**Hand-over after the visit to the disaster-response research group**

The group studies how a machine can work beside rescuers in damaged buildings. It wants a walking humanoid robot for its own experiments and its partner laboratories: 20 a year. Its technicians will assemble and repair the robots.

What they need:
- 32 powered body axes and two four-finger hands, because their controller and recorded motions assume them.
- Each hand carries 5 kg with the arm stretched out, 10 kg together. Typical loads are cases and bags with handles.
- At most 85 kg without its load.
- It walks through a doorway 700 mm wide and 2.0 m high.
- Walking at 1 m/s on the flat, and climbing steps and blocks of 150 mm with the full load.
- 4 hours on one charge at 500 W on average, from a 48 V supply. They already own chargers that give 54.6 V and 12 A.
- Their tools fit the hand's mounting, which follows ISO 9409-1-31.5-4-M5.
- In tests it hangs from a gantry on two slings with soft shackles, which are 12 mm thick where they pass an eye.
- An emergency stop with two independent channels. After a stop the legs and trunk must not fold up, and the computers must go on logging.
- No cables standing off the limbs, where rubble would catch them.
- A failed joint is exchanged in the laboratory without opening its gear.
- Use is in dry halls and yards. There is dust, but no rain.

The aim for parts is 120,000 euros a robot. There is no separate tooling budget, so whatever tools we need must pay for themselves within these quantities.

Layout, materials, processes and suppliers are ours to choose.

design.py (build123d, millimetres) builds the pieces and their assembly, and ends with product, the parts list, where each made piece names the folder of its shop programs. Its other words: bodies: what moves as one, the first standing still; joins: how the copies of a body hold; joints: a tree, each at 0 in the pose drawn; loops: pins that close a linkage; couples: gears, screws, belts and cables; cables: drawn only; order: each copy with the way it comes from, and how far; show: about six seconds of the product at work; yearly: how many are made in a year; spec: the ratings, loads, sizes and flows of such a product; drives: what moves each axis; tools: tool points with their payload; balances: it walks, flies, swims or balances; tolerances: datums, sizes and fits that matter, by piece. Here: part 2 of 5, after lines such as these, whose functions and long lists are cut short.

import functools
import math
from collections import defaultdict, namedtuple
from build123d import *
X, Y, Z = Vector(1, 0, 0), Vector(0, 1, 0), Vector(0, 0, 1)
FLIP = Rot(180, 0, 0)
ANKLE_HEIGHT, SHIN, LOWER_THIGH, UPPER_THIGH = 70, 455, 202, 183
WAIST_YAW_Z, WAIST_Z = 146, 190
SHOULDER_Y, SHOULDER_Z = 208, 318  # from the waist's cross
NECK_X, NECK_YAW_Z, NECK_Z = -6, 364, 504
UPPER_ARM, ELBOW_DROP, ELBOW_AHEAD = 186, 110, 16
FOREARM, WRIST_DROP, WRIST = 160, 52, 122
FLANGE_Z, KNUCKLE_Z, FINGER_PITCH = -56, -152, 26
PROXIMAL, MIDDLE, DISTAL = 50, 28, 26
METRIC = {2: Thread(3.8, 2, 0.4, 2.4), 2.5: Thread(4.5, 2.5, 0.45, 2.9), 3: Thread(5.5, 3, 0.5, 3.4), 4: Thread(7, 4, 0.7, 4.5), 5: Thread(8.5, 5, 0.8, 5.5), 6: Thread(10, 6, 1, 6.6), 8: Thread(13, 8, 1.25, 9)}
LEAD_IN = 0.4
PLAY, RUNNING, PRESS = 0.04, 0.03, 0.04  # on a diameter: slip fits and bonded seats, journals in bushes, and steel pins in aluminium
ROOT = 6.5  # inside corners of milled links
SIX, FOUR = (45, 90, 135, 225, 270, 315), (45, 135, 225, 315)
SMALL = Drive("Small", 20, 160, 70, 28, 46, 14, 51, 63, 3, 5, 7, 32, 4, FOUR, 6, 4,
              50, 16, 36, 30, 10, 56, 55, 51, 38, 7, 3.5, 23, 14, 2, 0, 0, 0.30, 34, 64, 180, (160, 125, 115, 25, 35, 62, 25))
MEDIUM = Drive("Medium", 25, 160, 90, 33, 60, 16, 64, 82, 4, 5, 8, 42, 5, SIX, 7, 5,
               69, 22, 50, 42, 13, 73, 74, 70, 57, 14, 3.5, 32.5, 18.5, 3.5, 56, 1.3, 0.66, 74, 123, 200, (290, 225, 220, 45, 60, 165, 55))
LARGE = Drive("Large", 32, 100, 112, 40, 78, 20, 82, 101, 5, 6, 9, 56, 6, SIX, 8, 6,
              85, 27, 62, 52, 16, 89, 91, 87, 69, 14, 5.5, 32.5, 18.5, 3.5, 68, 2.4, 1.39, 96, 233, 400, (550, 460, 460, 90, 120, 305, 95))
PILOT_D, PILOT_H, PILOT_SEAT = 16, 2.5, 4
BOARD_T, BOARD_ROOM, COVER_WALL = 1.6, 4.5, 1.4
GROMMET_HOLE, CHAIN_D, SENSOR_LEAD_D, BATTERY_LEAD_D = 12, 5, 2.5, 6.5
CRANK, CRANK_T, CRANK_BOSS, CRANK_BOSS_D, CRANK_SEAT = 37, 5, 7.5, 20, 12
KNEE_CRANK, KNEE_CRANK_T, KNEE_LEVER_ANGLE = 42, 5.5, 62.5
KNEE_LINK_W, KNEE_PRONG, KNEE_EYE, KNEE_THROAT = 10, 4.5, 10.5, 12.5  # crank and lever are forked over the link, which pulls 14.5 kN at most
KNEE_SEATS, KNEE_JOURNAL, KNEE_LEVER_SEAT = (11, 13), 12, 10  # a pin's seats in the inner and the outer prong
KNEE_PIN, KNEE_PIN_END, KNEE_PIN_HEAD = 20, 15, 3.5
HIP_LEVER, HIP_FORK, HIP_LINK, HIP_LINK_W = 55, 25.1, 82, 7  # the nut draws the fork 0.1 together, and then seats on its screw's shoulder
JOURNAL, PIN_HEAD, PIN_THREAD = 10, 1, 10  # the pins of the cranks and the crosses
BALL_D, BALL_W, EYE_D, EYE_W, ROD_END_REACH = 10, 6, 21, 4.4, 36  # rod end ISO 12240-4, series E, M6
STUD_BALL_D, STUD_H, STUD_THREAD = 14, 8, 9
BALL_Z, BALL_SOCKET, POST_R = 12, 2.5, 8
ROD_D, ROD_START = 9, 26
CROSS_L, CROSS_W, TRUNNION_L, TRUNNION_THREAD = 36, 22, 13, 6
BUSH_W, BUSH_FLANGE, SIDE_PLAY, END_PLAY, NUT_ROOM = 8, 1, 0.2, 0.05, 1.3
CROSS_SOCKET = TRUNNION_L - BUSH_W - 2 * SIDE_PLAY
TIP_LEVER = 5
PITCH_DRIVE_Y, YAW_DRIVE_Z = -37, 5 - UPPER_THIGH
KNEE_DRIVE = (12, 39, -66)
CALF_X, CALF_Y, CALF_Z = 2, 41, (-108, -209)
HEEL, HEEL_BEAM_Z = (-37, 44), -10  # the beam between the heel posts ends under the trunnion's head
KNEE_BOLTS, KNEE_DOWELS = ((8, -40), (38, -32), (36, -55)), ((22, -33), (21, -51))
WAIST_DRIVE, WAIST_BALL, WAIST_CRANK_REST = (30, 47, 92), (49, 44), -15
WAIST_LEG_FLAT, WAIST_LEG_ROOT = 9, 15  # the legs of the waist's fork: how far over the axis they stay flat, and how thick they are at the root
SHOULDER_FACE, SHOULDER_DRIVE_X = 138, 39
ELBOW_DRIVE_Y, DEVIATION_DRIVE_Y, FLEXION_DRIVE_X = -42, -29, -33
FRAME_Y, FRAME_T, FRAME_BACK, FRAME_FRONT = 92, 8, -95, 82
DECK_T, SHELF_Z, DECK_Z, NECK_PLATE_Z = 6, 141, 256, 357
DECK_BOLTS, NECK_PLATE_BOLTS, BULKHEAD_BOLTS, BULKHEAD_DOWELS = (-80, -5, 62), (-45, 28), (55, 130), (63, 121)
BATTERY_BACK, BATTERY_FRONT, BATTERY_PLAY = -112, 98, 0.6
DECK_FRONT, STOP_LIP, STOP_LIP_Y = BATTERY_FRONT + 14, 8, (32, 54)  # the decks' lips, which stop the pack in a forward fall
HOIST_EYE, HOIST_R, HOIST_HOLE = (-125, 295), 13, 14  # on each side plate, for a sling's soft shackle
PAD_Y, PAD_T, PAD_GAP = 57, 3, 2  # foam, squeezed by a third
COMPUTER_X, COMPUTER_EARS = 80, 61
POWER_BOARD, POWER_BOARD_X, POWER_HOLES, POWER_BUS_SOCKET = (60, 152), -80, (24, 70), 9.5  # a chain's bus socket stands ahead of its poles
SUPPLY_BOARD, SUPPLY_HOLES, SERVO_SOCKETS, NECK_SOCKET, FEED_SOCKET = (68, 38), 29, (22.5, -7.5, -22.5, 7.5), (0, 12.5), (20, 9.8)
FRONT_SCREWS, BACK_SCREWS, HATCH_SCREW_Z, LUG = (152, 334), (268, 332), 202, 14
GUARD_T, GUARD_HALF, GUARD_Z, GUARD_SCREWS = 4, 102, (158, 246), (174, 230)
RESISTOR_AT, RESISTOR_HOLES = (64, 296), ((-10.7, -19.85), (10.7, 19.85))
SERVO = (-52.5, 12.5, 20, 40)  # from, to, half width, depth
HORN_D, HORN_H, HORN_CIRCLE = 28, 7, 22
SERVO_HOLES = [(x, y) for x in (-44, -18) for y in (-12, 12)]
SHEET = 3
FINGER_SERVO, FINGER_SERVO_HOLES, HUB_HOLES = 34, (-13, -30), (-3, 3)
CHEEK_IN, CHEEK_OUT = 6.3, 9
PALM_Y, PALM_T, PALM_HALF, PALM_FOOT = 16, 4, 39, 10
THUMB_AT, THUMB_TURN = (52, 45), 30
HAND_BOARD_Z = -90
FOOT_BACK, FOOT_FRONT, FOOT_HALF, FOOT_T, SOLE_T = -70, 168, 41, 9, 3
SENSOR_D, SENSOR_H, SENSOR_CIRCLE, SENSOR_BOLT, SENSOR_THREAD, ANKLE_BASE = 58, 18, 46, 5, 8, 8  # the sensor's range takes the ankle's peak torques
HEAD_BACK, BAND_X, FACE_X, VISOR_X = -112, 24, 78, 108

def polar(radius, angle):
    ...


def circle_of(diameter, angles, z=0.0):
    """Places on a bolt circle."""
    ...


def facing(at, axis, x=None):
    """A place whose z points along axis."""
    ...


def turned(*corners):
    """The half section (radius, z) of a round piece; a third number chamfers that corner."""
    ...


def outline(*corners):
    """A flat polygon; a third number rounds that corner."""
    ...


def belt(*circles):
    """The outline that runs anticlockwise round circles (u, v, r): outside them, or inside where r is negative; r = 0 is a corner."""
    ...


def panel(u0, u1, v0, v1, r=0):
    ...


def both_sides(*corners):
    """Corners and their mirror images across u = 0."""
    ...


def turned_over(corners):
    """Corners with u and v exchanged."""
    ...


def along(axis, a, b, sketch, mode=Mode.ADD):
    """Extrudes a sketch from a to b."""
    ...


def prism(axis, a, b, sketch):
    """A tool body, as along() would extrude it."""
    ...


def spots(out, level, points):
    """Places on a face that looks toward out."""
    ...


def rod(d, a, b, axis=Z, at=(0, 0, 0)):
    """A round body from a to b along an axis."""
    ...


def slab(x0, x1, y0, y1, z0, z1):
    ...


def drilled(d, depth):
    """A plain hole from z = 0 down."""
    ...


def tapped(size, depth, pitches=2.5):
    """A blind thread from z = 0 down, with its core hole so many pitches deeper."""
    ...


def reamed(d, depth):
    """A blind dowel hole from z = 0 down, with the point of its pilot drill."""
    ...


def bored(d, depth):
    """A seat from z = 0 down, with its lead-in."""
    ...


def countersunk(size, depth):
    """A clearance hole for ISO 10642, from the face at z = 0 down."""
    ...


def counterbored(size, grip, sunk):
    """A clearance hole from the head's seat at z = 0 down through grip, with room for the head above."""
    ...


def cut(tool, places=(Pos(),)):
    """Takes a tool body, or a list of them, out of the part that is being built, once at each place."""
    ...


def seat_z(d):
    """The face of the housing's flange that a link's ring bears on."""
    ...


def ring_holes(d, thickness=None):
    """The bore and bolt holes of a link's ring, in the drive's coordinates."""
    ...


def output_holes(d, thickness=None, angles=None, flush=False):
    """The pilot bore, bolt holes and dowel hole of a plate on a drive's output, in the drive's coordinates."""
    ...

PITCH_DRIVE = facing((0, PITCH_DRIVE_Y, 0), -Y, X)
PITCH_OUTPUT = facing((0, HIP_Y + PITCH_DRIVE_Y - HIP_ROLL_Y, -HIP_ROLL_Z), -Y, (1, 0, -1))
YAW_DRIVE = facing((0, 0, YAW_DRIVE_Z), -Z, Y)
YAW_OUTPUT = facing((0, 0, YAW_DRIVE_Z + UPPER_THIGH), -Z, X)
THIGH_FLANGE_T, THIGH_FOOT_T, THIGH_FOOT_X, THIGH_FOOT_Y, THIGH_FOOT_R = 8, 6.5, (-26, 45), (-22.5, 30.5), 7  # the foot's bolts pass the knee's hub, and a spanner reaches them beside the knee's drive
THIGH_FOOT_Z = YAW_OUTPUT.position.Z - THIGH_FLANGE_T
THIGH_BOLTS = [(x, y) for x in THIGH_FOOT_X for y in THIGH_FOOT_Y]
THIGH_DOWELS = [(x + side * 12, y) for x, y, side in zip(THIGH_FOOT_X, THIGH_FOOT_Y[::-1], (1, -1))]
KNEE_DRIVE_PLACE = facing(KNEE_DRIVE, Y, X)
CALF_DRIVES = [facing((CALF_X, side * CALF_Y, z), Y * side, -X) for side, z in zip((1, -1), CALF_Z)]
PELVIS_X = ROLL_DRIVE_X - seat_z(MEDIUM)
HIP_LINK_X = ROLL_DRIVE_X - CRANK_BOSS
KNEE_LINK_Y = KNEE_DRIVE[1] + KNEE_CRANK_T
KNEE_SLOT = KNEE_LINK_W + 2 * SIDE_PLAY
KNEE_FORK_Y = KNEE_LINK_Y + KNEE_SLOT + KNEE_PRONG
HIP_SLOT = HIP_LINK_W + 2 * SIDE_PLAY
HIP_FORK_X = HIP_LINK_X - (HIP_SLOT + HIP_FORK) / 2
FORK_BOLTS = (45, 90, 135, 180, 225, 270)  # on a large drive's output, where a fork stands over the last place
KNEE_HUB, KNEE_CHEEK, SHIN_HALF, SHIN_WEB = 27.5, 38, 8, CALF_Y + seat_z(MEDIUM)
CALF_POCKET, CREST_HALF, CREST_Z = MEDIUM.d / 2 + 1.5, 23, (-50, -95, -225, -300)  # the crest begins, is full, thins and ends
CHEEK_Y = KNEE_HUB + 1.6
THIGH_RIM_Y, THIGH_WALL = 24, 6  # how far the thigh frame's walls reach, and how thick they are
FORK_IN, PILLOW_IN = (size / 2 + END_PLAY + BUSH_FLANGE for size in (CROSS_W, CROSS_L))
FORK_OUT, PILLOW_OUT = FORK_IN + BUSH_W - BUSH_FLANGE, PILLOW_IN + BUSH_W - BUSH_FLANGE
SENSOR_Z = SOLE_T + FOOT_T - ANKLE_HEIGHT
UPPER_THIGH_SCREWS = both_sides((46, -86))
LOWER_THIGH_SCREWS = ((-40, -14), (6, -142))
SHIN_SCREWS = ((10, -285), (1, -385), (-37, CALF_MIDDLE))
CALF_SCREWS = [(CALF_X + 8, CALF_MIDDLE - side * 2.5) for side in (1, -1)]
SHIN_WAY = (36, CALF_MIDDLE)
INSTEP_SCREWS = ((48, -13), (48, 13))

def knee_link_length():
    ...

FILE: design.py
def make_knee_link():
    """Of steel, with a slim shank: the robot's weight pulls on it."""
    length = knee_link_length()
    with BuildPart() as part:
        along(Z, 0, KNEE_LINK_W, belt((0, 0, KNEE_EYE), (22, -24.5, -20), (length - 22, -24.5, -20), (length, 0, KNEE_EYE), (length - 22, 24.5, -20), (22, 24.5, -20)))
        cut(bored(KNEE_JOURNAL + 2, KNEE_LINK_W), [Pos(x, 0, KNEE_LINK_W) for x in (0, length)])
    return part.part


def make_hip_yoke():
    """About the hip's roll axis: its lugs swing on the shaft, its lever is forked over the link, its plate takes the pitch drive."""
    face, wide = PITCH_OUTPUT.position.Y, PELVIS_X - 1.1
    back, low = face - LARGE.out_plate, -HIP_LEVER - 9
    with BuildPart() as yoke:
        along(Y, back, face, outline(*both_sides((24, low, 4), (38, -38, 10), (wide, -14), (wide, 14))))
        for a, b in ((wide - 12, wide), (-wide, 12 - wide)):
            along(X, a, b, outline((back, -14), (back, 14), (-14, 14, 14), (-14, -14, 14)))
        along(X, HIP_FORK_X, HIP_FORK_X + HIP_FORK, outline((back, low), (back, low + 18), (-9, low + 18, 9), (-9, low, 9)))
        cut(slab(HIP_LINK_X - HIP_SLOT, HIP_LINK_X, -9, 11, low, low + 18))
        cut(output_holes(LARGE, angles=FORK_BOLTS), [PITCH_OUTPUT])
        cut(rod(14, -wide, wide, X))
        cut(rod(JOURNAL, HIP_FORK_X, HIP_FORK_X + HIP_FORK, X, (0, 0, -HIP_LEVER)))
    return yoke.part


HIP_SHAFT = 2 * (PELVIS_X + MEDIUM.ring) + SIDE_PLAY


def make_hip_shaft():
    """Of quenched and tempered bar. Its head stands above z = 0; a wide screw in its other end keeps it in, and doesn't squeeze the ears."""
    r = (12 - RUNNING) / 2
    with BuildPart() as shaft:
        revolve(turned((0, 3), (r + 3, 3, LEAD_IN), (r + 3, 0), (r, 0), (r, -HIP_SHAFT, LEAD_IN), (0, -HIP_SHAFT)), Axis.Z)
        cut(slab(7, 12, -12, 12, 0, 3), [Pos(), Rot(0, 0, 180)])
        cut(tapped(6, PIN_THREAD), [Pos(0, 0, -HIP_SHAFT) * FLIP])
    return shaft.part


KNEE_PIN_Y = KNEE_LINK_Y - KNEE_PIN_HEAD
KNEE_PIN_L = KNEE_PIN_Y + KNEE_CHEEK


def make_knee_pin():
    """Of quenched and tempered bar. Its head, above z = 0, is sunk in the lever cheek and has a slot; the lock nut on its M12 thread sets the side play."""
    r, end_r, shoulder, end = (KNEE_PIN - RUNNING) / 2, (KNEE_PIN_END - RUNNING) / 2, SIDE_PLAY - KNEE_PIN_Y - CHEEK_Y, -KNEE_PIN_L - NUT_ROOM * 12
    with BuildPart() as pin:
        revolve(turned((0, 3), (r + 2, 3, LEAD_IN), (r + 2, 0), (r, 0), (r, shoulder, LEAD_IN), (end_r, shoulder), (end_r, 2 - KNEE_PIN_L, LEAD_IN), (4.9, 2 - KNEE_PIN_L),
                       (4.9, -KNEE_PIN_L - 0.5), (6, -KNEE_PIN_L - 0.5), (6, end, 1), (0, end)), Axis.Z)
        cut(slab(-r - 2, r + 2, -2.5, 2.5, 1, 3))
    return pin.part


def make_hip_bracket():
    """The upper thigh's frame: a ring for the pitch drive, two ribs, and a ring for the yaw drive."""
    near = PITCH_DRIVE_Y - seat_z(LARGE)
    far, low = near + LARGE.ring, YAW_DRIVE_Z - seat_z(MEDIUM)
    high = low + MEDIUM.ring
    with BuildPart() as frame:
        along(Y, near, far, outline(*both_sides((59, low), (59, 59, 58))))
        along(Y, -20, 26, outline(*both_sides((59, low), (59, -32, 3), (52, -32, 3), (52, high, ROOT))))
        along(Y, -46, 46, panel(-59, 59, low, high))
        along(Y, near, far, panel(-39, 39, high, -78, ROOT), Mode.SUBTRACT)
        along(Z, low - 1, 60, outline(*both_sides((18, -46, 20), (59.5, -22), (59.5, 28), (18, 46, 20))), Mode.INTERSECT)
        cut(ring_holes(LARGE), [PITCH_DRIVE])
        cut(ring_holes(MEDIUM, MEDIUM.ring + ROOT), [YAW_DRIVE])
        cut(drilled(3.4, LARGE.ring), spots(Y, far, UPPER_THIGH_SCREWS))
    return frame.part


def thigh_foot():
    (back, front), (right, left), r = THIGH_FOOT_X, THIGH_FOOT_Y, THIGH_FOOT_R
    return panel(back - r, front + r, right - r, left + r, r)


def make_thigh_flange():
    """On the hip's yaw drive. It is screwed on first, since the thigh's frame would cover the output's screws."""
    top = YAW_OUTPUT.position.Z
    with BuildPart() as flange:
        along(Z, THIGH_FOOT_Z, top, thigh_foot())
        cut(output_holes(MEDIUM, THIGH_FLANGE_T, flush=True), [YAW_OUTPUT])
        cut(drilled(5, THIGH_FLANGE_T), spots(Z, top, THIGH_BOLTS + THIGH_DOWELS))
    return flange.part


def make_thigh_frame():
    """The lower thigh's frame: a foot under the thigh flange, a cup round the knee drive, and a channel down to the knee's hub.
    The link pulls beside it, so its walls reach out toward the link."""
    x, _, z = KNEE_DRIVE
    near = KNEE_DRIVE[1] + seat_z(LARGE)
    far, top = near - LARGE.ring, THIGH_FOOT_Z
    low, hub, cup = top - THIGH_FOOT_T, (0, -LOWER_THIGH, 18), LARGE.d / 2 + 0.5
    rim = (x, z, cup + THIGH_WALL)
    with BuildPart() as frame:
        along(Y, far, THIGH_RIM_Y, belt(hub, (42, -135, 7), rim, (THIGH_FOOT_X[1] + THIGH_FOOT_R, top, 0), (-45, top, 0), rim, (-52, -141, -30)))
        cut(rod(2 * cup, near, THIGH_RIM_Y, Y, (x, 0, z)))
        for pocket in (panel(-60, x, z - 18, top), belt((0, -170, ROOT), (34, -136, ROOT), (-6, -136, ROOT))):
            along(Y, near, THIGH_RIM_Y, pocket, Mode.SUBTRACT)
        along(Z, low, top, thigh_foot())
        along(Z, low, top, belt((0, 0, PILOT_D / 2 + 1.5), (-13, 0, ROOT + 0.5)), Mode.SUBTRACT)  # the lead's way
        add(rod(2 * hub[2], -KNEE_HUB, KNEE_HUB, Y, (0, 0, -LOWER_THIGH)))
        cut(ring_holes(LARGE), [KNEE_DRIVE_PLACE])
        cut(drilled(METRIC[5].clear, THIGH_FOOT_T), spots(Z, top, THIGH_BOLTS))
        cut(drilled(5, THIGH_FOOT_T), spots(Z, top, THIGH_DOWELS))
        cut(rod(KNEE_PIN + 3, -KNEE_HUB, KNEE_HUB, Y, (0, 0, -LOWER_THIGH)))
        cut(drilled(3.4, LARGE.ring), spots(Y, near, LOWER_THIGH_SCREWS))
    return frame.part


FORK_HEEL = (33, -20, 4)


def knee_fork():
    """About the axis of the crank or the lever, which points along x: the outlines of the outer prong, and of the bridge that carries it, on the side that the link doesn't sweep."""
    prong = belt((KNEE_CRANK, 0, KNEE_EYE), (21, -13, 4), (20, -20, 4), FORK_HEEL)
    return prong, (prong & panel(0, 60, -30, -KNEE_THROAT)).face()


def make_knee_crank():
    prong, bridge = knee_fork()
    slot = KNEE_CRANK_T + KNEE_SLOT
    with BuildPart() as crank:
        along(Z, 0, KNEE_CRANK_T, belt((0, 0, 37), FORK_HEEL, (KNEE_CRANK, 0, KNEE_EYE)))
        along(Z, KNEE_CRANK_T, slot, bridge)
        along(Z, slot, slot + KNEE_PRONG, prong)
        cut(output_holes(LARGE, KNEE_CRANK_T, FORK_BOLTS, flush=True))
        cut([rod(KNEE_SEATS[0], 0, KNEE_CRANK_T), rod(KNEE_SEATS[1], slot, slot + KNEE_PRONG)], [Pos(KNEE_CRANK, 0, 0)])
    return crank.part


KNEE_PAD = ((8, -40, 8), (36, -55, 7), (38, -32, 8), (18, -32, 8))


def knee_cheek(side, *rim):
    """One half of the shin's fork, and its pad on the shin's frame."""
    along(Y, side * CHEEK_Y, side * KNEE_CHEEK, belt((0, 0, 19), *KNEE_PAD[:3], *rim))
    along(Y, side * SHIN_HALF, side * CHEEK_Y, belt(*KNEE_PAD))
    cut(reamed(6, 8), spots(Y * -side, side * SHIN_HALF, KNEE_DOWELS))


def make_knee_lever_cheek():
    """The left one carries the lever, forked over the link."""
    turn, slot = Rot(0, 0, KNEE_LEVER_ANGLE), KNEE_LINK_Y + KNEE_SLOT
    lever, heel = polar(KNEE_CRANK, KNEE_LEVER_ANGLE), tuple((turn * Pos(*FORK_HEEL[:2])).position)[:2]
    rim, (prong, bridge) = [(*heel, FORK_HEEL[2]), (*lever, KNEE_EYE)], knee_fork()
    with BuildPart() as cheek:
        knee_cheek(1, *rim)
        along(Y, KNEE_CHEEK, KNEE_LINK_Y, belt((0, 0, 19), (27, 2, 8), *rim))
        along(Y, KNEE_LINK_Y, slot, turn * bridge)
        along(Y, slot, KNEE_FORK_Y, turn * prong)
        cut([rod(KNEE_PIN, CHEEK_Y, KNEE_LINK_Y, Y), rod(KNEE_PIN + 5, KNEE_PIN_Y, KNEE_LINK_Y, Y)])
        cut([rod(KNEE_SEATS[0], CHEEK_Y, KNEE_LINK_Y, Y), rod(KNEE_SEATS[1], slot, KNEE_FORK_Y, Y)], [Pos(lever[0], 0, lever[1])])
        cut(tapped(6, 15), spots(-Y, SHIN_HALF, KNEE_BOLTS))
    return cheek.part


def make_knee_plain_cheek():
    """The right one takes the bolts' heads, and the pin's nut."""
    with BuildPart() as cheek:
        knee_cheek(-1, (14, 2, 24))
        cut(rod(KNEE_PIN_END, -KNEE_CHEEK, -CHEEK_Y, Y))
        cut(counterbored(6, 16, 14), spots(-Y, -SHIN_HALF - 16, KNEE_BOLTS))
    return cheek.part


def make_shin_frame():
    """Pocketed from both sides, with a ring for each ankle drive and the ankle's fork.
    The two rods pull on opposite sides and bend it between the drives."""
    (upper, lower), (start, high, low, end) = CALF_Z, CREST_Z
    edge = belt((0, -SHIN, 11), (44, -232, 13), (44, -80, 13), KNEE_PAD[2], KNEE_PAD[3], KNEE_PAD[0], (CALF_X, upper, 45.5), (CALF_X, lower, 45.5), (-222, -340, -200))
    behind = belt((CALF_X, lower, CALF_POCKET), (CALF_X, 0, CALF_POCKET), (0, -SHIN, 0))
    with BuildPart() as frame:
        along(Y, -CREST_HALF, CREST_HALF, (edge - behind) & panel(0, 60, end, start))
        along(X, 0, 60, outline(*both_sides((SHIN_HALF, end), (CREST_HALF, low, 40), (CREST_HALF, high, 20), (SHIN_HALF, start))), Mode.INTERSECT)
        along(Y, -SHIN_HALF, SHIN_HALF, edge)
        along(Y, -FORK_OUT, FORK_OUT, belt((0, -SHIN, 11), (0, -416, 11)))
        for side in (1, -1):
            along(Y, side * SHIN_WEB, side * SHIN_HALF, belt((CALF_X, lower, CALF_POCKET), (CALF_X, upper, CALF_POCKET)), Mode.SUBTRACT)
            along(Y, side * SHIN_WEB, side * SHIN_HALF, belt((1, -385, ROOT + 1), (27, -274, ROOT + 1), (-11, -274, ROOT + 1)), Mode.SUBTRACT)
        along(X, -20, 20, panel(-FORK_IN, FORK_IN, -SHIN - 20, 32 - SHIN, ROOT), Mode.SUBTRACT)
        cut(ring_holes(MEDIUM, 2 * SHIN_WEB), CALF_DRIVES)
        cut(rod(12, -FORK_OUT, FORK_OUT, Y, (0, 0, -SHIN)))
        cut(drilled(METRIC[6].clear, 2 * SHIN_HALF), spots(Y, SHIN_HALF, KNEE_BOLTS))
        cut(drilled(6, 2 * SHIN_HALF), spots(Y, SHIN_HALF, KNEE_DOWELS))
        cut(drilled(3.4, 2 * SHIN_WEB), spots(Y, SHIN_WEB, SHIN_SCREWS))
        cut(drilled(3, 2 * SHIN_WEB), spots(Y, SHIN_WEB, CALF_SCREWS))
        cut(drilled(GROMMET_HOLE, 2 * SHIN_WEB), spots(Y, SHIN_WEB, [SHIN_WAY]))
    return frame.part


def make_cross():
    """Of the ankles and the waist: four shoulder screws are its trunnions. Their shoulders sit in H7 sockets, which take the shear off the threads."""
    ends, sides = ([facing(axis * side * size / 2, axis * side) for side in (1, -1)] for axis, size in ((X, CROSS_L), (Y, CROSS_W)))
    with BuildPart() as cross:
        along(Y, -CROSS_W / 2, CROSS_W / 2, panel(-CROSS_L / 2, CROSS_L / 2, -10, 10, 3))
        cut(bored(JOURNAL, CROSS_SOCKET), ends + sides)
        cut(tapped(6, TRUNNION_THREAD + 1.5, 1.5), [end * Pos(0, 0, -CROSS_SOCKET) for end in ends])
        cut(rod(6, -CROSS_W / 2, CROSS_W / 2, Y))
    return cross.part


def pillows(base, beam_side, beam_top):
    """For a cross's two trunnions; one pillow is blended into the beam that it stands against."""
    along(Z, base, beam_top, outline(*turned_over(both_sides(*((y, beam_side * x, r) for y, x, r in ((20, PILLOW_OUT + 2, 0), (20, PILLOW_OUT, 0), (10.5, PILLOW_OUT, ROOT), (10.5, PILLOW_IN, 0)))))))
    for side in (1, -1):
        along(X, side * PILLOW_IN, side * PILLOW_OUT, outline((-10.5, base), (10.5, base), (10.5, 10.5, 10.5), (-10.5, 10.5, 10.5)))
    cut(rod(12, -PILLOW_OUT, PILLOW_OUT, X))


def make_ankle_bracket():
    """On the foot's force sensor: two pillows for the cross, and two heel posts for the rods. When the shin leans, the rods push the cross against the rear pillow, which the posts' beam backs."""
    low, post, back = SENSOR_Z + SENSOR_H, HEEL[1] - STUD_H, HEEL[0] - POST_R
    top = low + ANKLE_BASE
    with BuildPart() as bracket:
        along(Z, low, top, outline(*turned_over(both_sides((post, back), (post, -PILLOW_OUT), (24, -PILLOW_OUT, ROOT), (24, PILLOW_OUT, 12)))))
        along(X, back, -PILLOW_OUT, outline(*both_sides((post, top), (post, POST_R), (post - 10, POST_R), (post - 10, HEEL_BEAM_Z))))
        pillows(top, -1, HEEL_BEAM_Z)
        cut(drilled(METRIC[SENSOR_BOLT].clear, ANKLE_BASE), circle_of(SENSOR_CIRCLE, FOUR, top))
        cut(drilled(16, ANKLE_BASE), [Pos(0, 0, top)])
        cut(drilled(8, 10), [facing((HEEL[0], side * post, 0), Y * side) for side in (1, -1)])
    return bracket.part


def sensor_holes():
    return circle_of(SENSOR_CIRCLE, FOUR, SENSOR_H) + [p * FLIP for p in circle_of(SENSOR_CIRCLE, FOUR)]


def make_force_sensor():
    with BuildPart() as sensor:
        r = SENSOR_D / 2
        revolve(turned((0, -2), (8 - PLAY, -2, LEAD_IN), (8 - PLAY, 0), (r, 0, 0.5), (r, SENSOR_H, 0.5), (8 - PLAY, SENSOR_H), (8 - PLAY, SENSOR_H + 2, LEAD_IN), (0, SENSOR_H + 2)), Axis.Z)
        cut(drilled(SENSOR_BOLT, SENSOR_THREAD), sensor_holes())
    return sensor.part


def foot_outline(inset=0.0):
    return belt((FOOT_BACK + 33, 0, 33 - inset), (20, -FOOT_HALF + 40, 40 - inset), (FOOT_FRONT - 38, 0, 38 - inset), (20, FOOT_HALF - 40, 40 - inset))


def make_foot_plate():
    low = SENSOR_Z - FOOT_T
    with BuildPart() as foot:
        along(Z, low, SENSOR_Z, foot_outline())
        chamfer(foot.faces().sort_by(Axis.Z)[-1].edges(), 2)
        along(Z, low, low + 4, panel(70, 145, -22, 22, 12), Mode.SUBTRACT)
        cut(drilled(16, FOOT_T), [Pos(0, 0, SENSOR_Z)])
        cut(countersunk(SENSOR_BOLT, FOOT_T), [p * FLIP for p in circle_of(SENSOR_CIRCLE, FOUR, low)])
        cut(counterbored(3, FOOT_T - 4, 4), spots(-Z, low + 4, INSTEP_SCREWS))
    return foot.part


def make_sole():
    """Its holes let the screws of the sensor and of the instep cover out."""
    with BuildPart() as sole:
        along(Z, 0, SOLE_T, foot_outline(1))
        cut(drilled(12, SOLE_T), circle_of(SENSOR_CIRCLE, FOUR, SOLE_T))
        cut(drilled(7, SOLE_T), spots(Z, SOLE_T, INSTEP_SCREWS))
    return sole.part


def heel_ball(side):
    return Vector(HEEL[0], side * HEEL[1], 0)


def crank_ball(drive, angle=0):
    return (drive * Rot(0, 0, angle) * Pos(CRANK, 0, BALL_Z)).position


def ankle_rod_length(k):
    return round((crank_ball(CALF_DRIVES[k]) - heel_ball(1 - 2 * k) + Z * SHIN).length, 1)


def push_rod(length):
    """Between two rod ends whose balls lie length apart. Of steel: the long one carries 4.7 kN at most, and buckles at 5.5."""
    with BuildPart() as part:
        revolve(turned((0, ROD_START), (ROD_D / 2, ROD_START, LEAD_IN), (ROD_D / 2, length - ROD_START, LEAD_IN), (0, length - ROD_START)), Axis.Z)
        cut(tapped(6, ROD_END_REACH - ROD_START + 2), [Pos(0, 0, length - ROD_START), Pos(0, 0, ROD_START) * FLIP])
    return part.part


def make_long_ankle_rod():
    return push_rod(ankle_rod_length(0))


def make_short_ankle_rod():
    return push_rod(ankle_rod_length(1))


# ======== Waist and chest frame ========

WAIST_OUTPUT = facing((0, 0, WAIST_YAW_Z - WAIST_Z), Z)
WAIST_DRIVES = [facing((WAIST_DRIVE[0], side * WAIST_DRIVE[1], WAIST_DRIVE[2]), X, Y * side) for side in (1, -1)]
BULKHEAD_X = WAIST_DRIVE[0] + seat_z(MEDIUM)
SIDE_DOWELS = [(BULKHEAD_X - 4, z) for z in BULKHEAD_DOWELS]  # they carry the waist's pitching moment into the side plates
SHOULDER_DRIVES = {side: facing((0, side * SHOULDER_FACE, SHOULDER_Z), Y * side, X) for side in (1, -1)}
NECK_YAW_SERVO = facing((NECK_X, 0, NECK_YAW_Z), Z)
SOCKET_HOLES = ((BATTERY_FRONT + 7, -24), (BATTERY_FRONT + 7, 24))
POWER_BOARD_HOLES = [(POWER_BOARD_X + u * POWER_HOLES[0], v * POWER_HOLES[1]) for u in (1, -1) for v in (1, 0, -1)]
NECK_BOARD_X, CONTACTOR_HOLES = 27, ((-20, -26), (-20, 26))


def waist_ball(side):
    return Vector(WAIST_BALL[0], side * WAIST_BALL[1], 0)

def waist_rod_length():
    return round((crank_ball(WAIST_DRIVES[0], WAIST_CRANK_REST) - waist_ball(1)).length, 1)


def make_waist_rod():
    return push_rod(waist_rod_length())


def make_waist_bracket():
    """On the waist's yaw drive: two pillows for the cross, and a beam with a post for each rod."""
    low, face, y = WAIST_OUTPUT.position.Z, WAIST_BALL[0] - STUD_H, WAIST_BALL[1]
    top, wide = low + MEDIUM.out_plate, y + POST_R
    with BuildPart() as bracket:
        along(Z, low, top, outline((-28, -22, 10), (PILLOW_OUT, -wide), (face, -wide), (face, wide), (PILLOW_OUT, wide), (-28, 22, 10)))
        along(X, PILLOW_OUT, face, outline(*both_sides((wide, top), (wide, POST_R), (y - POST_R, POST_R), (y - POST_R, -18))))
        pillows(top, 1, -18)
        cut(output_holes(MEDIUM), [WAIST_OUTPUT * Rot(0, 0, 180)])
        cut(drilled(8, face - PILLOW_OUT), spots(X, face, both_sides((y, 0))))
    return bracket.part


def make_bulkhead():
    """Holds the two waist drives side by side, over the fork of the waist's cross. In a roll the slanted rods push the fork sideways, so its legs thicken above the trunnions' heads."""
    back, root = BULKHEAD_X - MEDIUM.ring, FORK_IN + WAIST_LEG_ROOT
    legs = [(FORK_IN, 32, ROOT), (FORK_IN, -11), (FORK_OUT, -11), (FORK_OUT, WAIST_LEG_FLAT, ROOT)]
    with BuildPart() as plate:
        along(X, back, BULKHEAD_X, outline(*both_sides(*legs, (root, 32, ROOT), (FRAME_Y, 46), (FRAME_Y, SHELF_Z - 1))))
        along(X, BULKHEAD_X, 11, outline(*both_sides(*legs, (root, 32), (root, 50, 3))))
        cut(ring_holes(MEDIUM), WAIST_DRIVES)
        cut(rod(12, -FORK_OUT, FORK_OUT, Y))
        for side in (1, -1):
            cut(tapped(4, 9), spots(Y * side, side * FRAME_Y, [(back + 4, z) for z in BULKHEAD_BOLTS]))
            cut(reamed(4, 6), spots(Y * side, side * FRAME_Y, SIDE_DOWELS))
    return plate.part


def side_plate_bolts():
    decks = [(x, z + DECK_T / 2) for x in DECK_BOLTS for z in (SHELF_Z, DECK_Z)]
    return decks + [(x, NECK_PLATE_Z + DECK_T / 2) for x in NECK_PLATE_BOLTS], [(BULKHEAD_X - 4, z) for z in BULKHEAD_BOLTS]


def make_side_plate():
    """Either side of the chest, about y = 0: the shoulder's ring above, the battery's bay below it, and behind an eye to hoist the robot by."""
    half, top, (eye_x, eye_z) = FRAME_T / 2, NECK_PLATE_Z + DECK_T + 3, HOIST_EYE
    small, large = side_plate_bolts()
    eye = [(FRAME_BACK, eye_z + HOIST_R, ROOT), (eye_x - HOIST_R, eye_z + HOIST_R, HOIST_R), (eye_x - HOIST_R, eye_z - HOIST_R, HOIST_R), (FRAME_BACK, eye_z - HOIST_R, ROOT)]
    with BuildPart() as plate:
        along(Y, -half, half, outline((-28, 46, 8), (4, 46, 8), (4, 134, 22), (FRAME_FRONT, 134, 10), (FRAME_FRONT, 342, 6), (38, top, 10), (-55, top, 10), (FRAME_BACK, 342, 6), *eye, (FRAME_BACK, 135, 10)))
        for window in (panel(-77, 64, 156, 247, 14), outline((-68, 128, 7), (-24, 128, 7), (-24, 72, 7)), panel(-78, -56, 272, 332, 10)):
            along(Y, -half, half, window, Mode.SUBTRACT)
        for side in (1, -1):
            cut(ring_holes(MEDIUM), [Pos(0, -side * (FRAME_Y + half), 0) * SHOULDER_DRIVES[side]])
            cut(bored(HOIST_HOLE, half), spots(Y * side, side * half, [HOIST_EYE]))
        cut(drilled(METRIC[3].clear, FRAME_T), spots(Y, half, small))
        cut(drilled(METRIC[4].clear, FRAME_T), spots(Y, half, large))
        cut(drilled(4, FRAME_T), spots(Y, half, SIDE_DOWELS))
        cut(tapped(3, 9), spots(X, FRAME_FRONT, [(0, z) for z in FRONT_SCREWS]) + spots(-X, FRAME_BACK, [(0, z) for z in (*BACK_SCREWS, HATCH_SCREW_Z)]))
        cut(tapped(4, 9), spots(-X, FRAME_BACK, [(0, z) for z in GUARD_SCREWS]))
        cut(drilled(3, FRAME_T), spots(Y, half, [(RESISTOR_AT[0] + u, RESISTOR_AT[1] + v) for u, v in RESISTOR_HOLES]))
    return plate.part


def make_chest_deck():
    """One lies under the battery, and one turned over above it; the pack's face bears on their four lips."""
    with BuildPart() as deck:
        along(Z, 0, DECK_T, outline(*turned_over(both_sides((FRAME_Y - 14, -110, 4), (FRAME_Y, FRAME_BACK), (FRAME_Y, FRAME_FRONT), (60, DECK_FRONT, 6)))))
        for window in (panel(-96, -62, -46, 46, 8), panel(-8, 52, -20, 20, 8), panel(66, 96, -48, 48, 8), panel(-44, 52, 40, 76, 8), panel(-44, 52, -76, -40, 8)):
            along(Z, 0, DECK_T, window, Mode.SUBTRACT)
        cut(drilled(3, DECK_T), spots(Z, DECK_T, [*POWER_BOARD_HOLES, *SOCKET_HOLES, *CONTACTOR_HOLES, (COMPUTER_X, COMPUTER_EARS), (COMPUTER_X, -COMPUTER_EARS)]))
        cut(drilled(2.5, DECK_T), spots(Z, DECK_T, [(NECK_BOARD_X, SUPPLY_HOLES), (NECK_BOARD_X, -SUPPLY_HOLES)]))
        for side in (1, -1):
            along(Z, DECK_T, DECK_T + STOP_LIP, panel(BATTERY_FRONT, DECK_FRONT, *sorted(side * y for y in STOP_LIP_Y), 2))
            cut(tapped(3, 9), spots(Y * side, side * FRAME_Y, [(x, DECK_T / 2) for x in DECK_BOLTS]))
    return deck.part


def make_neck_plate():
    with BuildPart() as plate:
        along(Z, 0, DECK_T, panel(-62, 35, -FRAME_Y, FRAME_Y))
        for side in (1, -1):
            along(Z, 0, DECK_T, panel(-36, 19, *sorted((side * 34, side * 110)), 10), Mode.SUBTRACT)
            cut(tapped(3, 9), spots(Y * side, side * FRAME_Y, [(x, DECK_T / 2) for x in NECK_PLATE_BOLTS]))
        cut(drilled(HORN_D + 4, DECK_T), [Pos(NECK_X, 0, DECK_T)])
        cut(counterbored(2.5, 3, 3), [Pos(NECK_X + x, y, 3) for x, y in SERVO_HOLES])
    return plate.part


def make_battery():
    """Slides in from behind on the lower deck; a grip is sunk in its back."""
    high = DECK_Z - SHELF_Z - DECK_T - BATTERY_PLAY
    with BuildPart() as pack:
        along(X, BATTERY_BACK, BATTERY_FRONT, panel(BATTERY_PLAY - FRAME_Y, FRAME_Y - BATTERY_PLAY, 0, high, 6))
        along(Z, 0, high, panel(BATTERY_BACK, BATTERY_FRONT, -FRAME_Y, FRAME_Y, 18), Mode.INTERSECT)
        along(X, BATTERY_BACK, BATTERY_BACK + 14, panel(-40, 40, 40, 66, 8), Mode.SUBTRACT)
    return pack.part


GUARD_X = BATTERY_BACK - PAD_GAP - GUARD_T


def guard_screws():
    return spots(-X, GUARD_X, [(side * (FRAME_Y + FRAME_T / 2), z) for side in (1, -1) for z in GUARD_SCREWS])


def make_battery_guard():
    """Screwed across the side plates, it keeps the pack in its socket and shields its back in a fall; the hatch's lugs pass its notches."""
    with BuildPart() as guard:
        along(X, GUARD_X, FRAME_BACK, panel(-GUARD_HALF, GUARD_HALF, *GUARD_Z, 4))
        along(X, GUARD_X + GUARD_T, FRAME_BACK, panel(-FRAME_Y, FRAME_Y, *GUARD_Z), Mode.SUBTRACT)
        for side in (1, -1):
            along(X, GUARD_X, FRAME_BACK, panel(*sorted((side * (FRAME_Y - 4), side * 120)), HATCH_SCREW_Z - 11, HATCH_SCREW_Z + 11, ROOT), Mode.SUBTRACT)
        cut(countersunk(4, FRAME_BACK - GUARD_X), guard_screws())
    return guard.part


def make_braking_resistor():
    """Lies on z = 0, with a solder lug at each end."""
    with BuildPart() as resistor:
        along(Y, -25, 25, outline(*both_sides((7.5, 0), (7.5, 15, 3))))
        for u, v in RESISTOR_HOLES:
            along(Z, 0, 2, panel(*sorted((0, math.copysign(14.5, u))), v - 5, v + 5, 1))
        add(rod(3, -33, 33, Y, (0, 0, 8)))
        cut(drilled(3.2, 2), spots(Z, 2, RESISTOR_HOLES))
    return resistor.part


def make_battery_pad():
    with BuildPart() as pad:
        along(Z, 0, PAD_T, panel(-15, 15, -3.5, 3.5))
    return pad.part


def make_battery_socket():
    with BuildPart() as socket:
        along(X, BATTERY_FRONT, DECK_FRONT, outline(*both_sides((30, 0), (30, 5), (18, 5), (18, 34, 3))))
        cut(drilled(METRIC[3].clear, 5), spots(Z, 5, SOCKET_HOLES))
    return socket.part


def make_computer():
    """Stands on its two ears, with cooling fins toward the chest's front."""
    with BuildPart() as box:
        along(X, -24, 22, outline(*both_sides((COMPUTER_EARS + 6, 0), (COMPUTER_EARS + 6, 2), (COMPUTER_EARS - 6, 2), (COMPUTER_EARS - 6, 72, 3))))
        cut(slab(12, 22, -2, 2, 6, 72), [Pos(0, 7 * k, 0) for k in range(-6, 7)])
        cut(drilled(METRIC[3].clear, 2), spots(Z, 2, [(0, COMPUTER_EARS), (0, -COMPUTER_EARS)]))
    return box.part


def make_contactor():
    with BuildPart() as part:
        along(Z, 0, 3, belt((*CONTACTOR_HOLES[0], 6), (-20, 0, 19), (*CONTACTOR_HOLES[1], 6), (-20, 0, 19)))
        add([rod(38, 0, 40, at=(-20, 0, 0)), rod(6, 40, 47, at=(-20, 9, 0)), rod(6, 40, 47, at=(-20, -9, 0))])
        cut(drilled(METRIC[3].clear, 3), spots(Z, 3, CONTACTOR_HOLES))
    return part.part


def make_power_board():
    with BuildPart() as board:
        with BuildSketch():
            RectangleRounded(*POWER_BOARD, 3)
            with GridLocations(2 * POWER_HOLES[0], POWER_HOLES[1], 2, 3):
                Circle(1.6, mode=Mode.SUBTRACT)
        extrude(amount=BOARD_T)
    return board.part


def make_servo_supply_board():
    with BuildPart() as board:
        with BuildSketch():
            RectangleRounded(*SUPPLY_BOARD, 3)
            with GridLocations(2 * SUPPLY_HOLES, 1, 2, 1):
                Circle(1.35, mode=Mode.SUBTRACT)
        extrude(amount=BOARD_T)
    return board.part


# ======== Arms: the frames under the shells ========

SHOULDER_OUTPUT = facing((0, SHOULDER_FACE - SHOULDER_Y, 0), Y, Z)
SHOULDER_ROLL_DRIVE = facing((SHOULDER_DRIVE_X, 0, 0), X, Z)
ARM_YAW_DRIVE = facing((0, 0, -UPPER_ARM), -Z, Y)
HANGING_OUTPUT = facing((0, 0, 0), -Z, X)
ELBOW_DRIVE = facing((0, ELBOW_DRIVE_Y, 0), -Y, -Z)
FOREARM_DRIVE = facing((-ELBOW_AHEAD, 0, -FOREARM), -Z, X)
DEVIATION_DRIVE = facing((0, DEVIATION_DRIVE_Y, 0), -Y, -Z)
FLEXION_DRIVE = facing((FLEXION_DRIVE_X, 0, 0), -X, Z)
DRUM_SCREWS = ((-46, -24), (-46, 24))
SHOULDER_RIB_X, SHOULDER_RIB_Z, SHOULDER_RIB_END = (-12, 9), 29.5, -26  # the ribs pass the drum's bosses, and end short of the ring's screws
FOREARM_RIB_Z = -35  # where the forearm's ribs end, well past its window
UPPER_ARM_SCREWS = ((0, -78), (0, -104))
ELBOW_FOOT, ELBOW_SCREWS = 12, ((-10, -27), (-5, -57))
FOREARM_SCREWS = ((-36, -62), (0, -62))
WRIST_SCREWS = ((-12, -52), (-14, -78))
WRIST_CAP_SCREW = (0, -36)
UPPER_ARM_WAY, ELBOW_WAY, WRIST_WAY = -62, (7, -34), (0, -14)  # holes for the cables
FLANGE_CIRCLE, FLANGE_PILOT = 31.5, 20  # ISO 9409-1-31.5-4-M5


def make_shoulder_bracket():
    """About the shoulder's roll axis: a foot on the pitch drive, and a ring for the roll drive. A level arm bends the ring's plate flatwise, so both its edges are ribbed."""
    face, near = SHOULDER_OUTPUT.position.Y, SHOULDER_DRIVE_X + seat_z(MEDIUM)
    top, far = face + MEDIUM.out_plate, near - MEDIUM.ring
    plate = belt((0, 0, 46), (top, 34, 0), (face, 34, 0), (face, -34, 0), (top, -34, 0))
    with BuildPart() as bracket:
        along(X, *SHOULDER_RIB_X, (plate & panel(face, SHOULDER_RIB_END, -46, 46)) - panel(top, 0, -SHOULDER_RIB_Z, SHOULDER_RIB_Z, ROOT))
        cut(rod(MEDIUM.d + 2, near, SHOULDER_RIB_X[1], X))
        along(X, far, near, plate)
        along(Y, face, top, panel(-28, 28, -34, 34, 15))
        along(X, far, near, panel(top, top + 14, -14, 14, ROOT), Mode.SUBTRACT)
        cut(output_holes(MEDIUM), [SHOULDER_OUTPUT])
        cut(ring_holes(MEDIUM), [SHOULDER_ROLL_DRIVE])
        cut(drilled(3.4, MEDIUM.ring), spots(X, near, DRUM_SCREWS))
    return bracket.part


def make_upper_arm_bracket():
    """A hub on the shoulder's roll drive, an arm, and a ring for the yaw drive. The arm is ribbed outside where it passes the shoulder's drum, and inside below it."""
    near, low = SHOULDER_DRIVE_X, -UPPER_ARM - seat_z(SMALL)
    far, high = near + 8, low + SMALL.ring
    with BuildPart() as bracket:
        along(X, near - 11, near, outline(*both_sides((31, low), (31, high), (21, high, 8.5), (21, -64, 2), (16, -64, 2), (16, high, 8.5))))
        along(X, -36, near, panel(-36, 36, low, high))
        along(Z, low, 0, belt((0, 0, 35.5), (near, -21, 0), (near, 21, 0)), Mode.INTERSECT)
        along(X, near, far + 16, belt((0, 0, 30), (-21, -60, 0), (-21, low, 0), (21, low, 0), (21, -60, 0)))
        along(X, far, far + 16, belt((0, 0, 26), (-15, -60, 0), (-15, low, 0), (15, low, 0), (15, -60, 0)), Mode.SUBTRACT)
        along(Y, -30, 30, outline((far, low), (far + 17, low), (far + 17, -46), (far + 7, -88, 40), (far, -126, 40)), Mode.SUBTRACT)
        cut(output_holes(MEDIUM, 8), [SHOULDER_ROLL_DRIVE])
        cut(ring_holes(SMALL), [ARM_YAW_DRIVE])
        cut(drilled(3.4, 8), spots(X, far, UPPER_ARM_SCREWS))
        cut(drilled(GROMMET_HOLE, 8), spots(X, far, [(0, UPPER_ARM_WAY)]))
    return bracket.part


def hanger_holes(drive, hub, window, foot, cheek):
    """Of a foot on a small drive's output, and of a cheek that hangs from it to the next drive's output at hub (x, z); the cable's window and groove."""
    face = drive.position.Y
    cut(output_holes(SMALL, foot), [HANGING_OUTPUT])
    cut(output_holes(SMALL, 7), [Pos(hub[0], 0, hub[1]) * drive])
    cut(drilled(10, cheek), spots(Y, face - 7 + cheek, [window]))
    along(Y, face - 7, face - 3.5, belt((*hub, 3.25), (*window, 3.25)), Mode.SUBTRACT)


def make_elbow_bracket():
    """The arm's load bends it sideways, so it is thick down to the forearm's drum, and wide beside it."""
    face, hub, low = ELBOW_DRIVE_Y, (ELBOW_AHEAD, -ELBOW_DROP), -ELBOW_DROP - 23
    with BuildPart() as bracket:
        along(Y, face - 7, face, outline((19, 0), (19, -24, 20), (39, -78, 20), (39, low, 23), (-7, low, 23), (-7, -104, 10), (-26, -84, 15), (-26, -44, 20), (-19, -24, 20), (-19, 0)))
        along(Z, -ELBOW_FOOT, 0, belt((0, 0, 22), (-19, -22, 0), (-19, face, 0), (19, face, 0), (19, -22, 0)))
        along(X, -19, 19, outline((face, -63), (face + 8, -42, 20), (face + 8, -ELBOW_FOOT, 8.5), (face + 18, -ELBOW_FOOT), (face + 18, 0), (face, 0)))
        hanger_holes(ELBOW_DRIVE, hub, ELBOW_WAY, ELBOW_FOOT, 15)
        cut([drilled(3.4, 7), rod(10, 0, 9)], spots(Y, face, ELBOW_SCREWS))
    return bracket.part


def make_wrist_bracket():
    face, low = DEVIATION_DRIVE_Y, -SMALL.out_plate
    with BuildPart() as bracket:
        along(Y, face - 7, face, belt((0, -WRIST_DROP, 22), (19, low, 0), (19, 0, 0), (-19, 0, 0), (-19, low, 0)))
        along(Z, low, 0, belt((0, 0, 22), (-19, face, 0), (19, face, 0)))
        hanger_holes(DEVIATION_DRIVE, (0, -WRIST_DROP), WRIST_WAY, SMALL.out_plate, 7)
    return bracket.part


def make_forearm_bracket():
    """A ring for the elbow's drive, two legs, and a ring for the forearm's roll drive. The legs' ribs run on along the plate's edges, to take sideways bending past the window."""
    near, low, x = ELBOW_DRIVE_Y - seat_z(SMALL), -FOREARM - seat_z(SMALL), -ELBOW_AHEAD
    far, high, end = near + SMALL.ring, low + SMALL.ring, FOREARM_RIB_Z
    plate = belt((0, 0, 35.5), (x - 43, -80, 0), (x - 43, low, 0), (x + 43, low, 0), (x + 63, -45, -20))
    ribs = outline((50, low), (50, end), (37, end, 2.5), (37, high, ROOT), (-37, high, ROOT), (-37, -78, ROOT), (-24, end, 2.5), (-50, end), (-50, low))
    with BuildPart() as bracket:
        along(Y, near, far, plate)
        along(Y, -11, 11, plate & Pos(x, 0) * ribs)
        along(Z, low, high, belt((x, 0, 35.5), (x + 43, -11, 0), (x + 43, 11, 0), (x, 0, 35.5), (x - 43, 11, 0), (x - 43, -11, 0)))
        along(Y, near, far, panel(x - 37, x + 37, high, -80, ROOT), Mode.SUBTRACT)
        cut(ring_holes(SMALL), [ELBOW_DRIVE])
        cut(ring_holes(SMALL), [FOREARM_DRIVE])
        cut(drilled(3.4, SMALL.ring), spots(Y, far, FOREARM_SCREWS))
    return bracket.part


def make_wrist_frame():
    """Two rings at a right angle, for the wrist's two drives."""
    y, x = DEVIATION_DRIVE_Y - seat_z(SMALL), FLEXION_DRIVE_X - seat_z(SMALL)
    with BuildPart() as frame:
        along(Y, y, y + SMALL.ring, belt((0, 0, 35), (-14, -74, 8), (18, -74, 8)))
        along(X, x, x + SMALL.ring, belt((0, -WRIST, 35), (16, -50, 8), (-14, -50, 8)))
        cut(ring_holes(SMALL), [DEVIATION_DRIVE])
        cut(ring_holes(SMALL), [Pos(0, 0, -WRIST) * FLEXION_DRIVE])
        cut(drilled(3.4, SMALL.ring), spots(X, x + SMALL.ring, WRIST_SCREWS))
    return frame.part


def make_hand_yoke():
    """A hub on the wrist's flexion drive, and the hand flange, ISO 9409-1-31.5-4-M5."""
    near, top = FLEXION_DRIVE_X, FLANGE_Z + 7
    with BuildPart() as yoke:
        along(X, near - 7, near, outline(*both_sides((22, FLANGE_Z), (22, 22, 22))))
        along(Z, FLANGE_Z, top, outline((near, -22), (22, -22, 22), (22, 22, 22), (near, 22)))
        cut(output_holes(SMALL, 7), [FLEXION_DRIVE])
        cut(bored(FLANGE_PILOT, 7), [Pos(0, 0, FLANGE_Z) * FLIP])
        cut(drilled(5, 7), circle_of(FLANGE_CIRCLE, (0, *FOUR), top))
        cut(drilled(3, 7), spots(X, near, [WRIST_CAP_SCREW]))
    return yoke.part


# ======== Hands. A finger lies along x and closes toward +z ========

def make_finger_servo_case():
    with BuildPart() as case:
        along(Y, -6, 6, outline((-FINGER_SERVO, -6, 1), (6, -6, 6), (6, 6, 6), (-FINGER_SERVO, 6, 1)))
        cut(rod(10.1, -6, 6, Y))
        cut(drilled(METRIC[2].clear, 12), [Pos(x, 0, 6) for x in FINGER_SERVO_HOLES])
    return case.part


def make_finger_servo_hub():
    with BuildPart() as hub:
        add(rod(10, -CHEEK_IN, CHEEK_IN - 0.1, Y))
        cut(drilled(2, 13), spots(-Y, -CHEEK_IN, [(x, 0) for x in HUB_HOLES]))
    return hub.part


def tip_anchor():
    """Where the coupling link is pinned: on the first phalanx, from the middle joint."""
    return polar(TIP_LEVER, 135)


def tip_lever():
    return polar(TIP_LEVER, -135)


def tip_link_length():
    return math.dist(tip_anchor(), (MIDDLE + tip_lever()[0], tip_lever()[1]))


def make_first_phalanx():
    """A channel that holds the middle joint's servo, forked over the knuckle's."""
    with BuildPart() as part:
        along(Y, -CHEEK_OUT, CHEEK_OUT, belt((0, 0, 6.5), (PROXIMAL, 0, 7.5), (PROXIMAL - 8, 9, 0), (14, 9, 0)))
        cut(slab(-7, PROXIMAL + 8, -CHEEK_IN, CHEEK_IN, -8, 6))
        cut([prism(Z, 6, 9, panel(-12, 14, -CHEEK_IN, CHEEK_IN, 3.25)), slab(PROXIMAL - 8, PROXIMAL + 8, -CHEEK_OUT, CHEEK_IN, -8, 9)])
        cut(drilled(METRIC[2].clear, 2 * CHEEK_OUT), spots(Y, CHEEK_OUT, [(x, 0) for x in HUB_HOLES]))
        cut(drilled(2, 3), [Pos(PROXIMAL + x, 0, 9) for x in FINGER_SERVO_HOLES])
        cut(drilled(2, CHEEK_OUT - CHEEK_IN), spots(Y, CHEEK_OUT, [(PROXIMAL + tip_anchor()[0], tip_anchor()[1])]))
    return part.part


def make_middle_phalanx():
    with BuildPart() as part:
        along(Y, -CHEEK_OUT, CHEEK_IN - 0.1, belt((0, 0, 6.5), (MIDDLE, 0, 5)))
        cut([slab(-7, 8, -CHEEK_IN, CHEEK_IN, -7, 7), slab(MIDDLE - 8, MIDDLE + 6, -CHEEK_OUT, 0.1 - CHEEK_IN, -7, 7)])
        cut(drilled(METRIC[2].clear, CHEEK_OUT - CHEEK_IN), spots(-Y, -CHEEK_OUT, [(x, 0) for x in HUB_HOLES]))
        cut(rod(3.05, -CHEEK_OUT, CHEEK_OUT, Y, (MIDDLE, 0, 0)))
    return part.part


def make_fingertip():
    with BuildPart() as tip:
        along(Y, -CHEEK_OUT, CHEEK_OUT, belt((0, 0, 7.5), (DISTAL - 4, 1, 4), (8, 5, 0)))
        cut(slab(-8, 7, -CHEEK_IN, CHEEK_IN, -8, 8))
        cut([rod(3, -CHEEK_OUT, -CHEEK_IN, Y), rod(2, CHEEK_IN, CHEEK_OUT, Y)])
        cut(drilled(2, CHEEK_OUT - CHEEK_IN), spots(Y, CHEEK_OUT, [tip_lever()]))
    return tip.part


def make_finger_pad():
    with BuildPart() as pad:
        along(Z, 0, 1.5, panel(9, DISTAL - 4, -8, 8, 3))
    return pad.part


def make_tip_link():
    with BuildPart() as part:
        along(Z, 0, 1.5, belt((0, 0, 3.2), (tip_link_length(), 0, 3.2)))
        cut(drilled(3.05, 1.5), [Pos(0, 0, 1.5), Pos(tip_link_length(), 0, 1.5)])
    return part.part


def finger_mounts(inward):
    """The knuckles of three fingers and of the thumb on the palm; inward is the side that the palm faces."""
    fingers = [facing((k * FINGER_PITCH, inward * (PALM_Y - 6), KNUCKLE_Z), Y * inward, -Z) for k in (1, 0, -1)]
    return fingers + [facing((THUMB_AT[0], inward * THUMB_AT[1], FLANGE_Z - PALM_FOOT - 6), -Z, (*polar(1, inward * THUMB_TURN), 0))]


def make_right_palm():
    low, back, front = FLANGE_Z - PALM_FOOT, PALM_Y, PALM_Y + PALM_T
    *fingers, thumb = finger_mounts(1)
    ledge = [(thumb * Pos(x, 0, 0)).position for x in FINGER_SERVO_HOLES]
    with BuildPart() as palm:
        along(Y, back, front, outline(*both_sides((PALM_HALF, FLANGE_Z), (PALM_HALF, KNUCKLE_Z + 9, 5))))
        along(Z, low, FLANGE_Z, outline((-PALM_HALF, -20, 6), (PALM_HALF, -20, 6), (PALM_HALF, 24, ROOT), (48, 33, 2), (41, 45, 2), (10, 28, 20), (-PALM_HALF, front)))
        add(rod(FLANGE_PILOT - PLAY, FLANGE_Z, FLANGE_Z + 3))
        add([rod(7, 2, back, Y, (side * SUPPLY_HOLES, 0, HAND_BOARD_Z)) for side in (1, -1)])
        cut(drilled(METRIC[5].clear, PALM_FOOT), circle_of(FLANGE_CIRCLE, FOUR, FLANGE_Z))
        cut(drilled(5, PALM_FOOT), circle_of(FLANGE_CIRCLE, [0], FLANGE_Z))
        cut(drilled(2, PALM_FOOT), [Pos(p.X, p.Y, FLANGE_Z) for p in ledge])
        cut(drilled(2, PALM_T), [f * Pos(x, 0, 6 + PALM_T) for f in fingers for x in FINGER_SERVO_HOLES])
        cut(tapped(2.5, 7), spots(-Y, 2, both_sides((SUPPLY_HOLES, HAND_BOARD_Z))))
        cut(drilled(6, PALM_T), spots(Y, front, [(8, -82)]))
    return palm.part


def mirrored(piece):
    with BuildPart() as other:
        add(piece)
        mirror(about=Plane.XZ, mode=Mode.REPLACE)
    return other.part


def make_left_palm():
    return mirrored(make_right_palm())


# ======== Neck ========

NECK_PITCH_SERVO = facing((0, -SERVO[3] / 2 - HORN_H, 0), -Y, -Z)
NECK_ROLL_SERVO = facing((-SERVO[2] - 4 - SHEET - SERVO[3] - HORN_H, 0, 0), -X, -Z)
GIMBAL_CORNER = (NECK_ROLL_SERVO.position.X + HORN_H + SERVO[3], SERVO[3] / 2 + SHEET)
CHASSIS_BACK, CHASSIS_TOP, CHASSIS_SCREWS = NECK_ROLL_SERVO.position.X - SHEET, 64, ((-28, 30), (28, 30))
COWL_SCREWS = ((0, 84), (0, 100))
LENS_X = FACE_X - 2.5  # the depth camera stands right behind its window, which leaves it its whole field of view
DEPTH_SCREWS = [(LENS_X - 13, side * 22) for side in (-1, 1)]


def make_neck_servo_case():
    """The horn's face is at z = 0."""
    start, end, half, depth = SERVO
    with BuildPart() as case:
        along(Z, -HORN_H - depth, -HORN_H, panel(start, end, -half, half, 4))
        cut(rod(12.1, -HORN_H - 8, -HORN_H))
        cut(drilled(2.5, 7), spots(Z, -HORN_H, SERVO_HOLES) + spots(-Z, -HORN_H - depth, SERVO_HOLES))
    return case.part


def make_neck_servo_horn():
    with BuildPart() as horn:
        revolve(turned((0, 0), (HORN_D / 2, 0, LEAD_IN), (HORN_D / 2, 0.3 - HORN_H), (6, 0.3 - HORN_H), (6, -HORN_H - 7.9), (0, -HORN_H - 7.9)), Axis.Z)
        cut(drilled(2.5, 6), circle_of(HORN_CIRCLE, FOUR))
    return horn.part


def make_neck_post():
    face, top, half = NECK_PITCH_SERVO.position.Y, NECK_Z - NECK_YAW_Z, HORN_CIRCLE / 2 + 3.5
    with BuildPart() as post:
        along(Y, face - 6, face, outline(*both_sides((half, 0), (half, top + half, half))))
        along(Z, 0, 5, outline((-half, face), (half, face), (half, half, 6), (-half, half, 6)))
        along(Y, face - 6, face, panel(-7, 7, 18, 70, ROOT), Mode.SUBTRACT)
        cut(drilled(METRIC[2.5].clear, 5), circle_of(HORN_CIRCLE, FOUR, 5))
        cut(drilled(METRIC[2.5].clear, 6), [Pos(0, 0, top) * NECK_PITCH_SERVO * p for p in circle_of(HORN_CIRCLE, FOUR, 6)])
        cut(drilled(3, 6), spots(Y, face, COWL_SCREWS))
    return post.part


def angle_section(u, v, along_u, along_v):
    """A bent sheet's section, from the outer corner (u, v) to the ends of its two legs."""
    du, dv = math.copysign(SHEET, along_u - u), math.copysign(SHEET, along_v - v)
    return outline((u, v, 2 * SHEET), (along_u, v), (along_u, v + dv), (u + du, v + dv, SHEET), (u + du, along_v), (u, along_v))


def make_neck_gimbal():
    """Bent sheet: joins the backs of the pitch and roll servos."""
    back = Pos(0, 0, -HORN_H - SERVO[3])
    with BuildPart() as gimbal:
        along(Z, 10, 52, angle_section(*GIMBAL_CORNER, 22, -22))
        cut(rod(METRIC[2.5].clear, -10, 10), [servo * back * Pos(x, y, 0) for servo in (NECK_PITCH_SERVO, NECK_ROLL_SERVO) for x, y in SERVO_HOLES])
    return gimbal.part


def make_head_chassis():
    """Bent sheet on the roll servo's horn: the head shell is screwed to its back, the depth camera stands on its front."""
    with BuildPart() as chassis:
        along(Y, -34, 34, angle_section(CHASSIS_BACK, CHASSIS_TOP, LENS_X - 3, -12))
        cut(drilled(METRIC[2.5].clear, SHEET), [NECK_ROLL_SERVO * p for p in circle_of(HORN_CIRCLE, FOUR, SHEET)])
        cut(drilled(METRIC[3].clear, SHEET), spots(X, NECK_ROLL_SERVO.position.X, CHASSIS_SCREWS) + spots(Z, CHASSIS_TOP, DEPTH_SCREWS))
        along(Z, CHASSIS_TOP - SHEET, CHASSIS_TOP, panel(-50, 20, -20, 20, 8), Mode.SUBTRACT)
    return chassis.part


def make_depth_camera():
    with BuildPart() as camera:
        along(X, LENS_X - 25, LENS_X, panel(-45, 45, CHASSIS_TOP, CHASSIS_TOP + 42, 10))
        cut(drilled(10, 1), spots(X, LENS_X, [(y, CHASSIS_TOP + 31) for y in (-28, 0, 28)]))
        cut(drilled(3, 6), spots(-Z, CHASSIS_TOP, DEPTH_SCREWS))
    return camera.part


def make_eye_camera():
    """Looks along z; its board lies below z = 0."""
    with BuildPart() as camera:
        along(Z, -3, 0, panel(-16, 16, -16, 16, 2))
        add(rod(14, 0, 14))
        cut(drilled(3.2, 3), [Pos(0, side * 12.5, 0) for side in (1, -1)])
    return camera.part


# ======== Shells ========
# A clamshell: its seam across an axis, the side of its screws' heads, and for each screw where it stands and between which faces the frame lies.

Clamshell = namedtuple("Clamshell", "axis seam heads screws")
PITCH_RING_Y, KNEE_RING_Y = PITCH_DRIVE_Y - seat_z(LARGE), KNEE_DRIVE[1] + seat_z(LARGE)
ROLL_RING_X, ELBOW_RING_Y, FLEXION_RING_X = SHOULDER_DRIVE_X + seat_z(MEDIUM), ELBOW_DRIVE_Y - seat_z(SMALL), FLEXION_DRIVE_X - seat_z(SMALL)
UPPER_THIGH_SHELL = Clamshell(Y, 0, 1, [(*s, PITCH_RING_Y, PITCH_RING_Y + LARGE.ring) for s in UPPER_THIGH_SCREWS])
LOWER_THIGH_SHELL = Clamshell(Y, 0, -1, [(*s, KNEE_RING_Y - LARGE.ring, KNEE_RING_Y) for s in LOWER_THIGH_SCREWS])
SHIN_SHELL = Clamshell(Y, 0, 1, [(*s, -SHIN_WEB, SHIN_WEB) for s in SHIN_SCREWS])
DRUM_SHELL = Clamshell(X, ROLL_RING_X - 4, -1, [(*s, ROLL_RING_X - MEDIUM.ring, ROLL_RING_X) for s in DRUM_SCREWS])
UPPER_ARM_SHELL = Clamshell(X, 27, -1, [(*s, SHOULDER_DRIVE_X, SHOULDER_DRIVE_X + 8) for s in UPPER_ARM_SCREWS])
ELBOW_SHELL = Clamshell(Y, -38.5, -1, [(*s, ELBOW_DRIVE_Y - 7, ELBOW_DRIVE_Y) for s in ELBOW_SCREWS])
FOREARM_SHELL = Clamshell(Y, 0, -1, [(*s, ELBOW_RING_Y, ELBOW_RING_Y + SMALL.ring) for s in FOREARM_SCREWS])
WRIST_SHELL = Clamshell(X, 0, 1, [(*s, FLEXION_RING_X, FLEXION_RING_X + SMALL.ring) for s in WRIST_SCREWS])
FAR = 600
BOSS_D, PILOT_HOLE, HEAD_ROOM = 8.5, 2.3, 6.2  # for 2.9 mm thread-forming screws
BOSS_FLARE, SMALL_HOLE = 0.04, 4
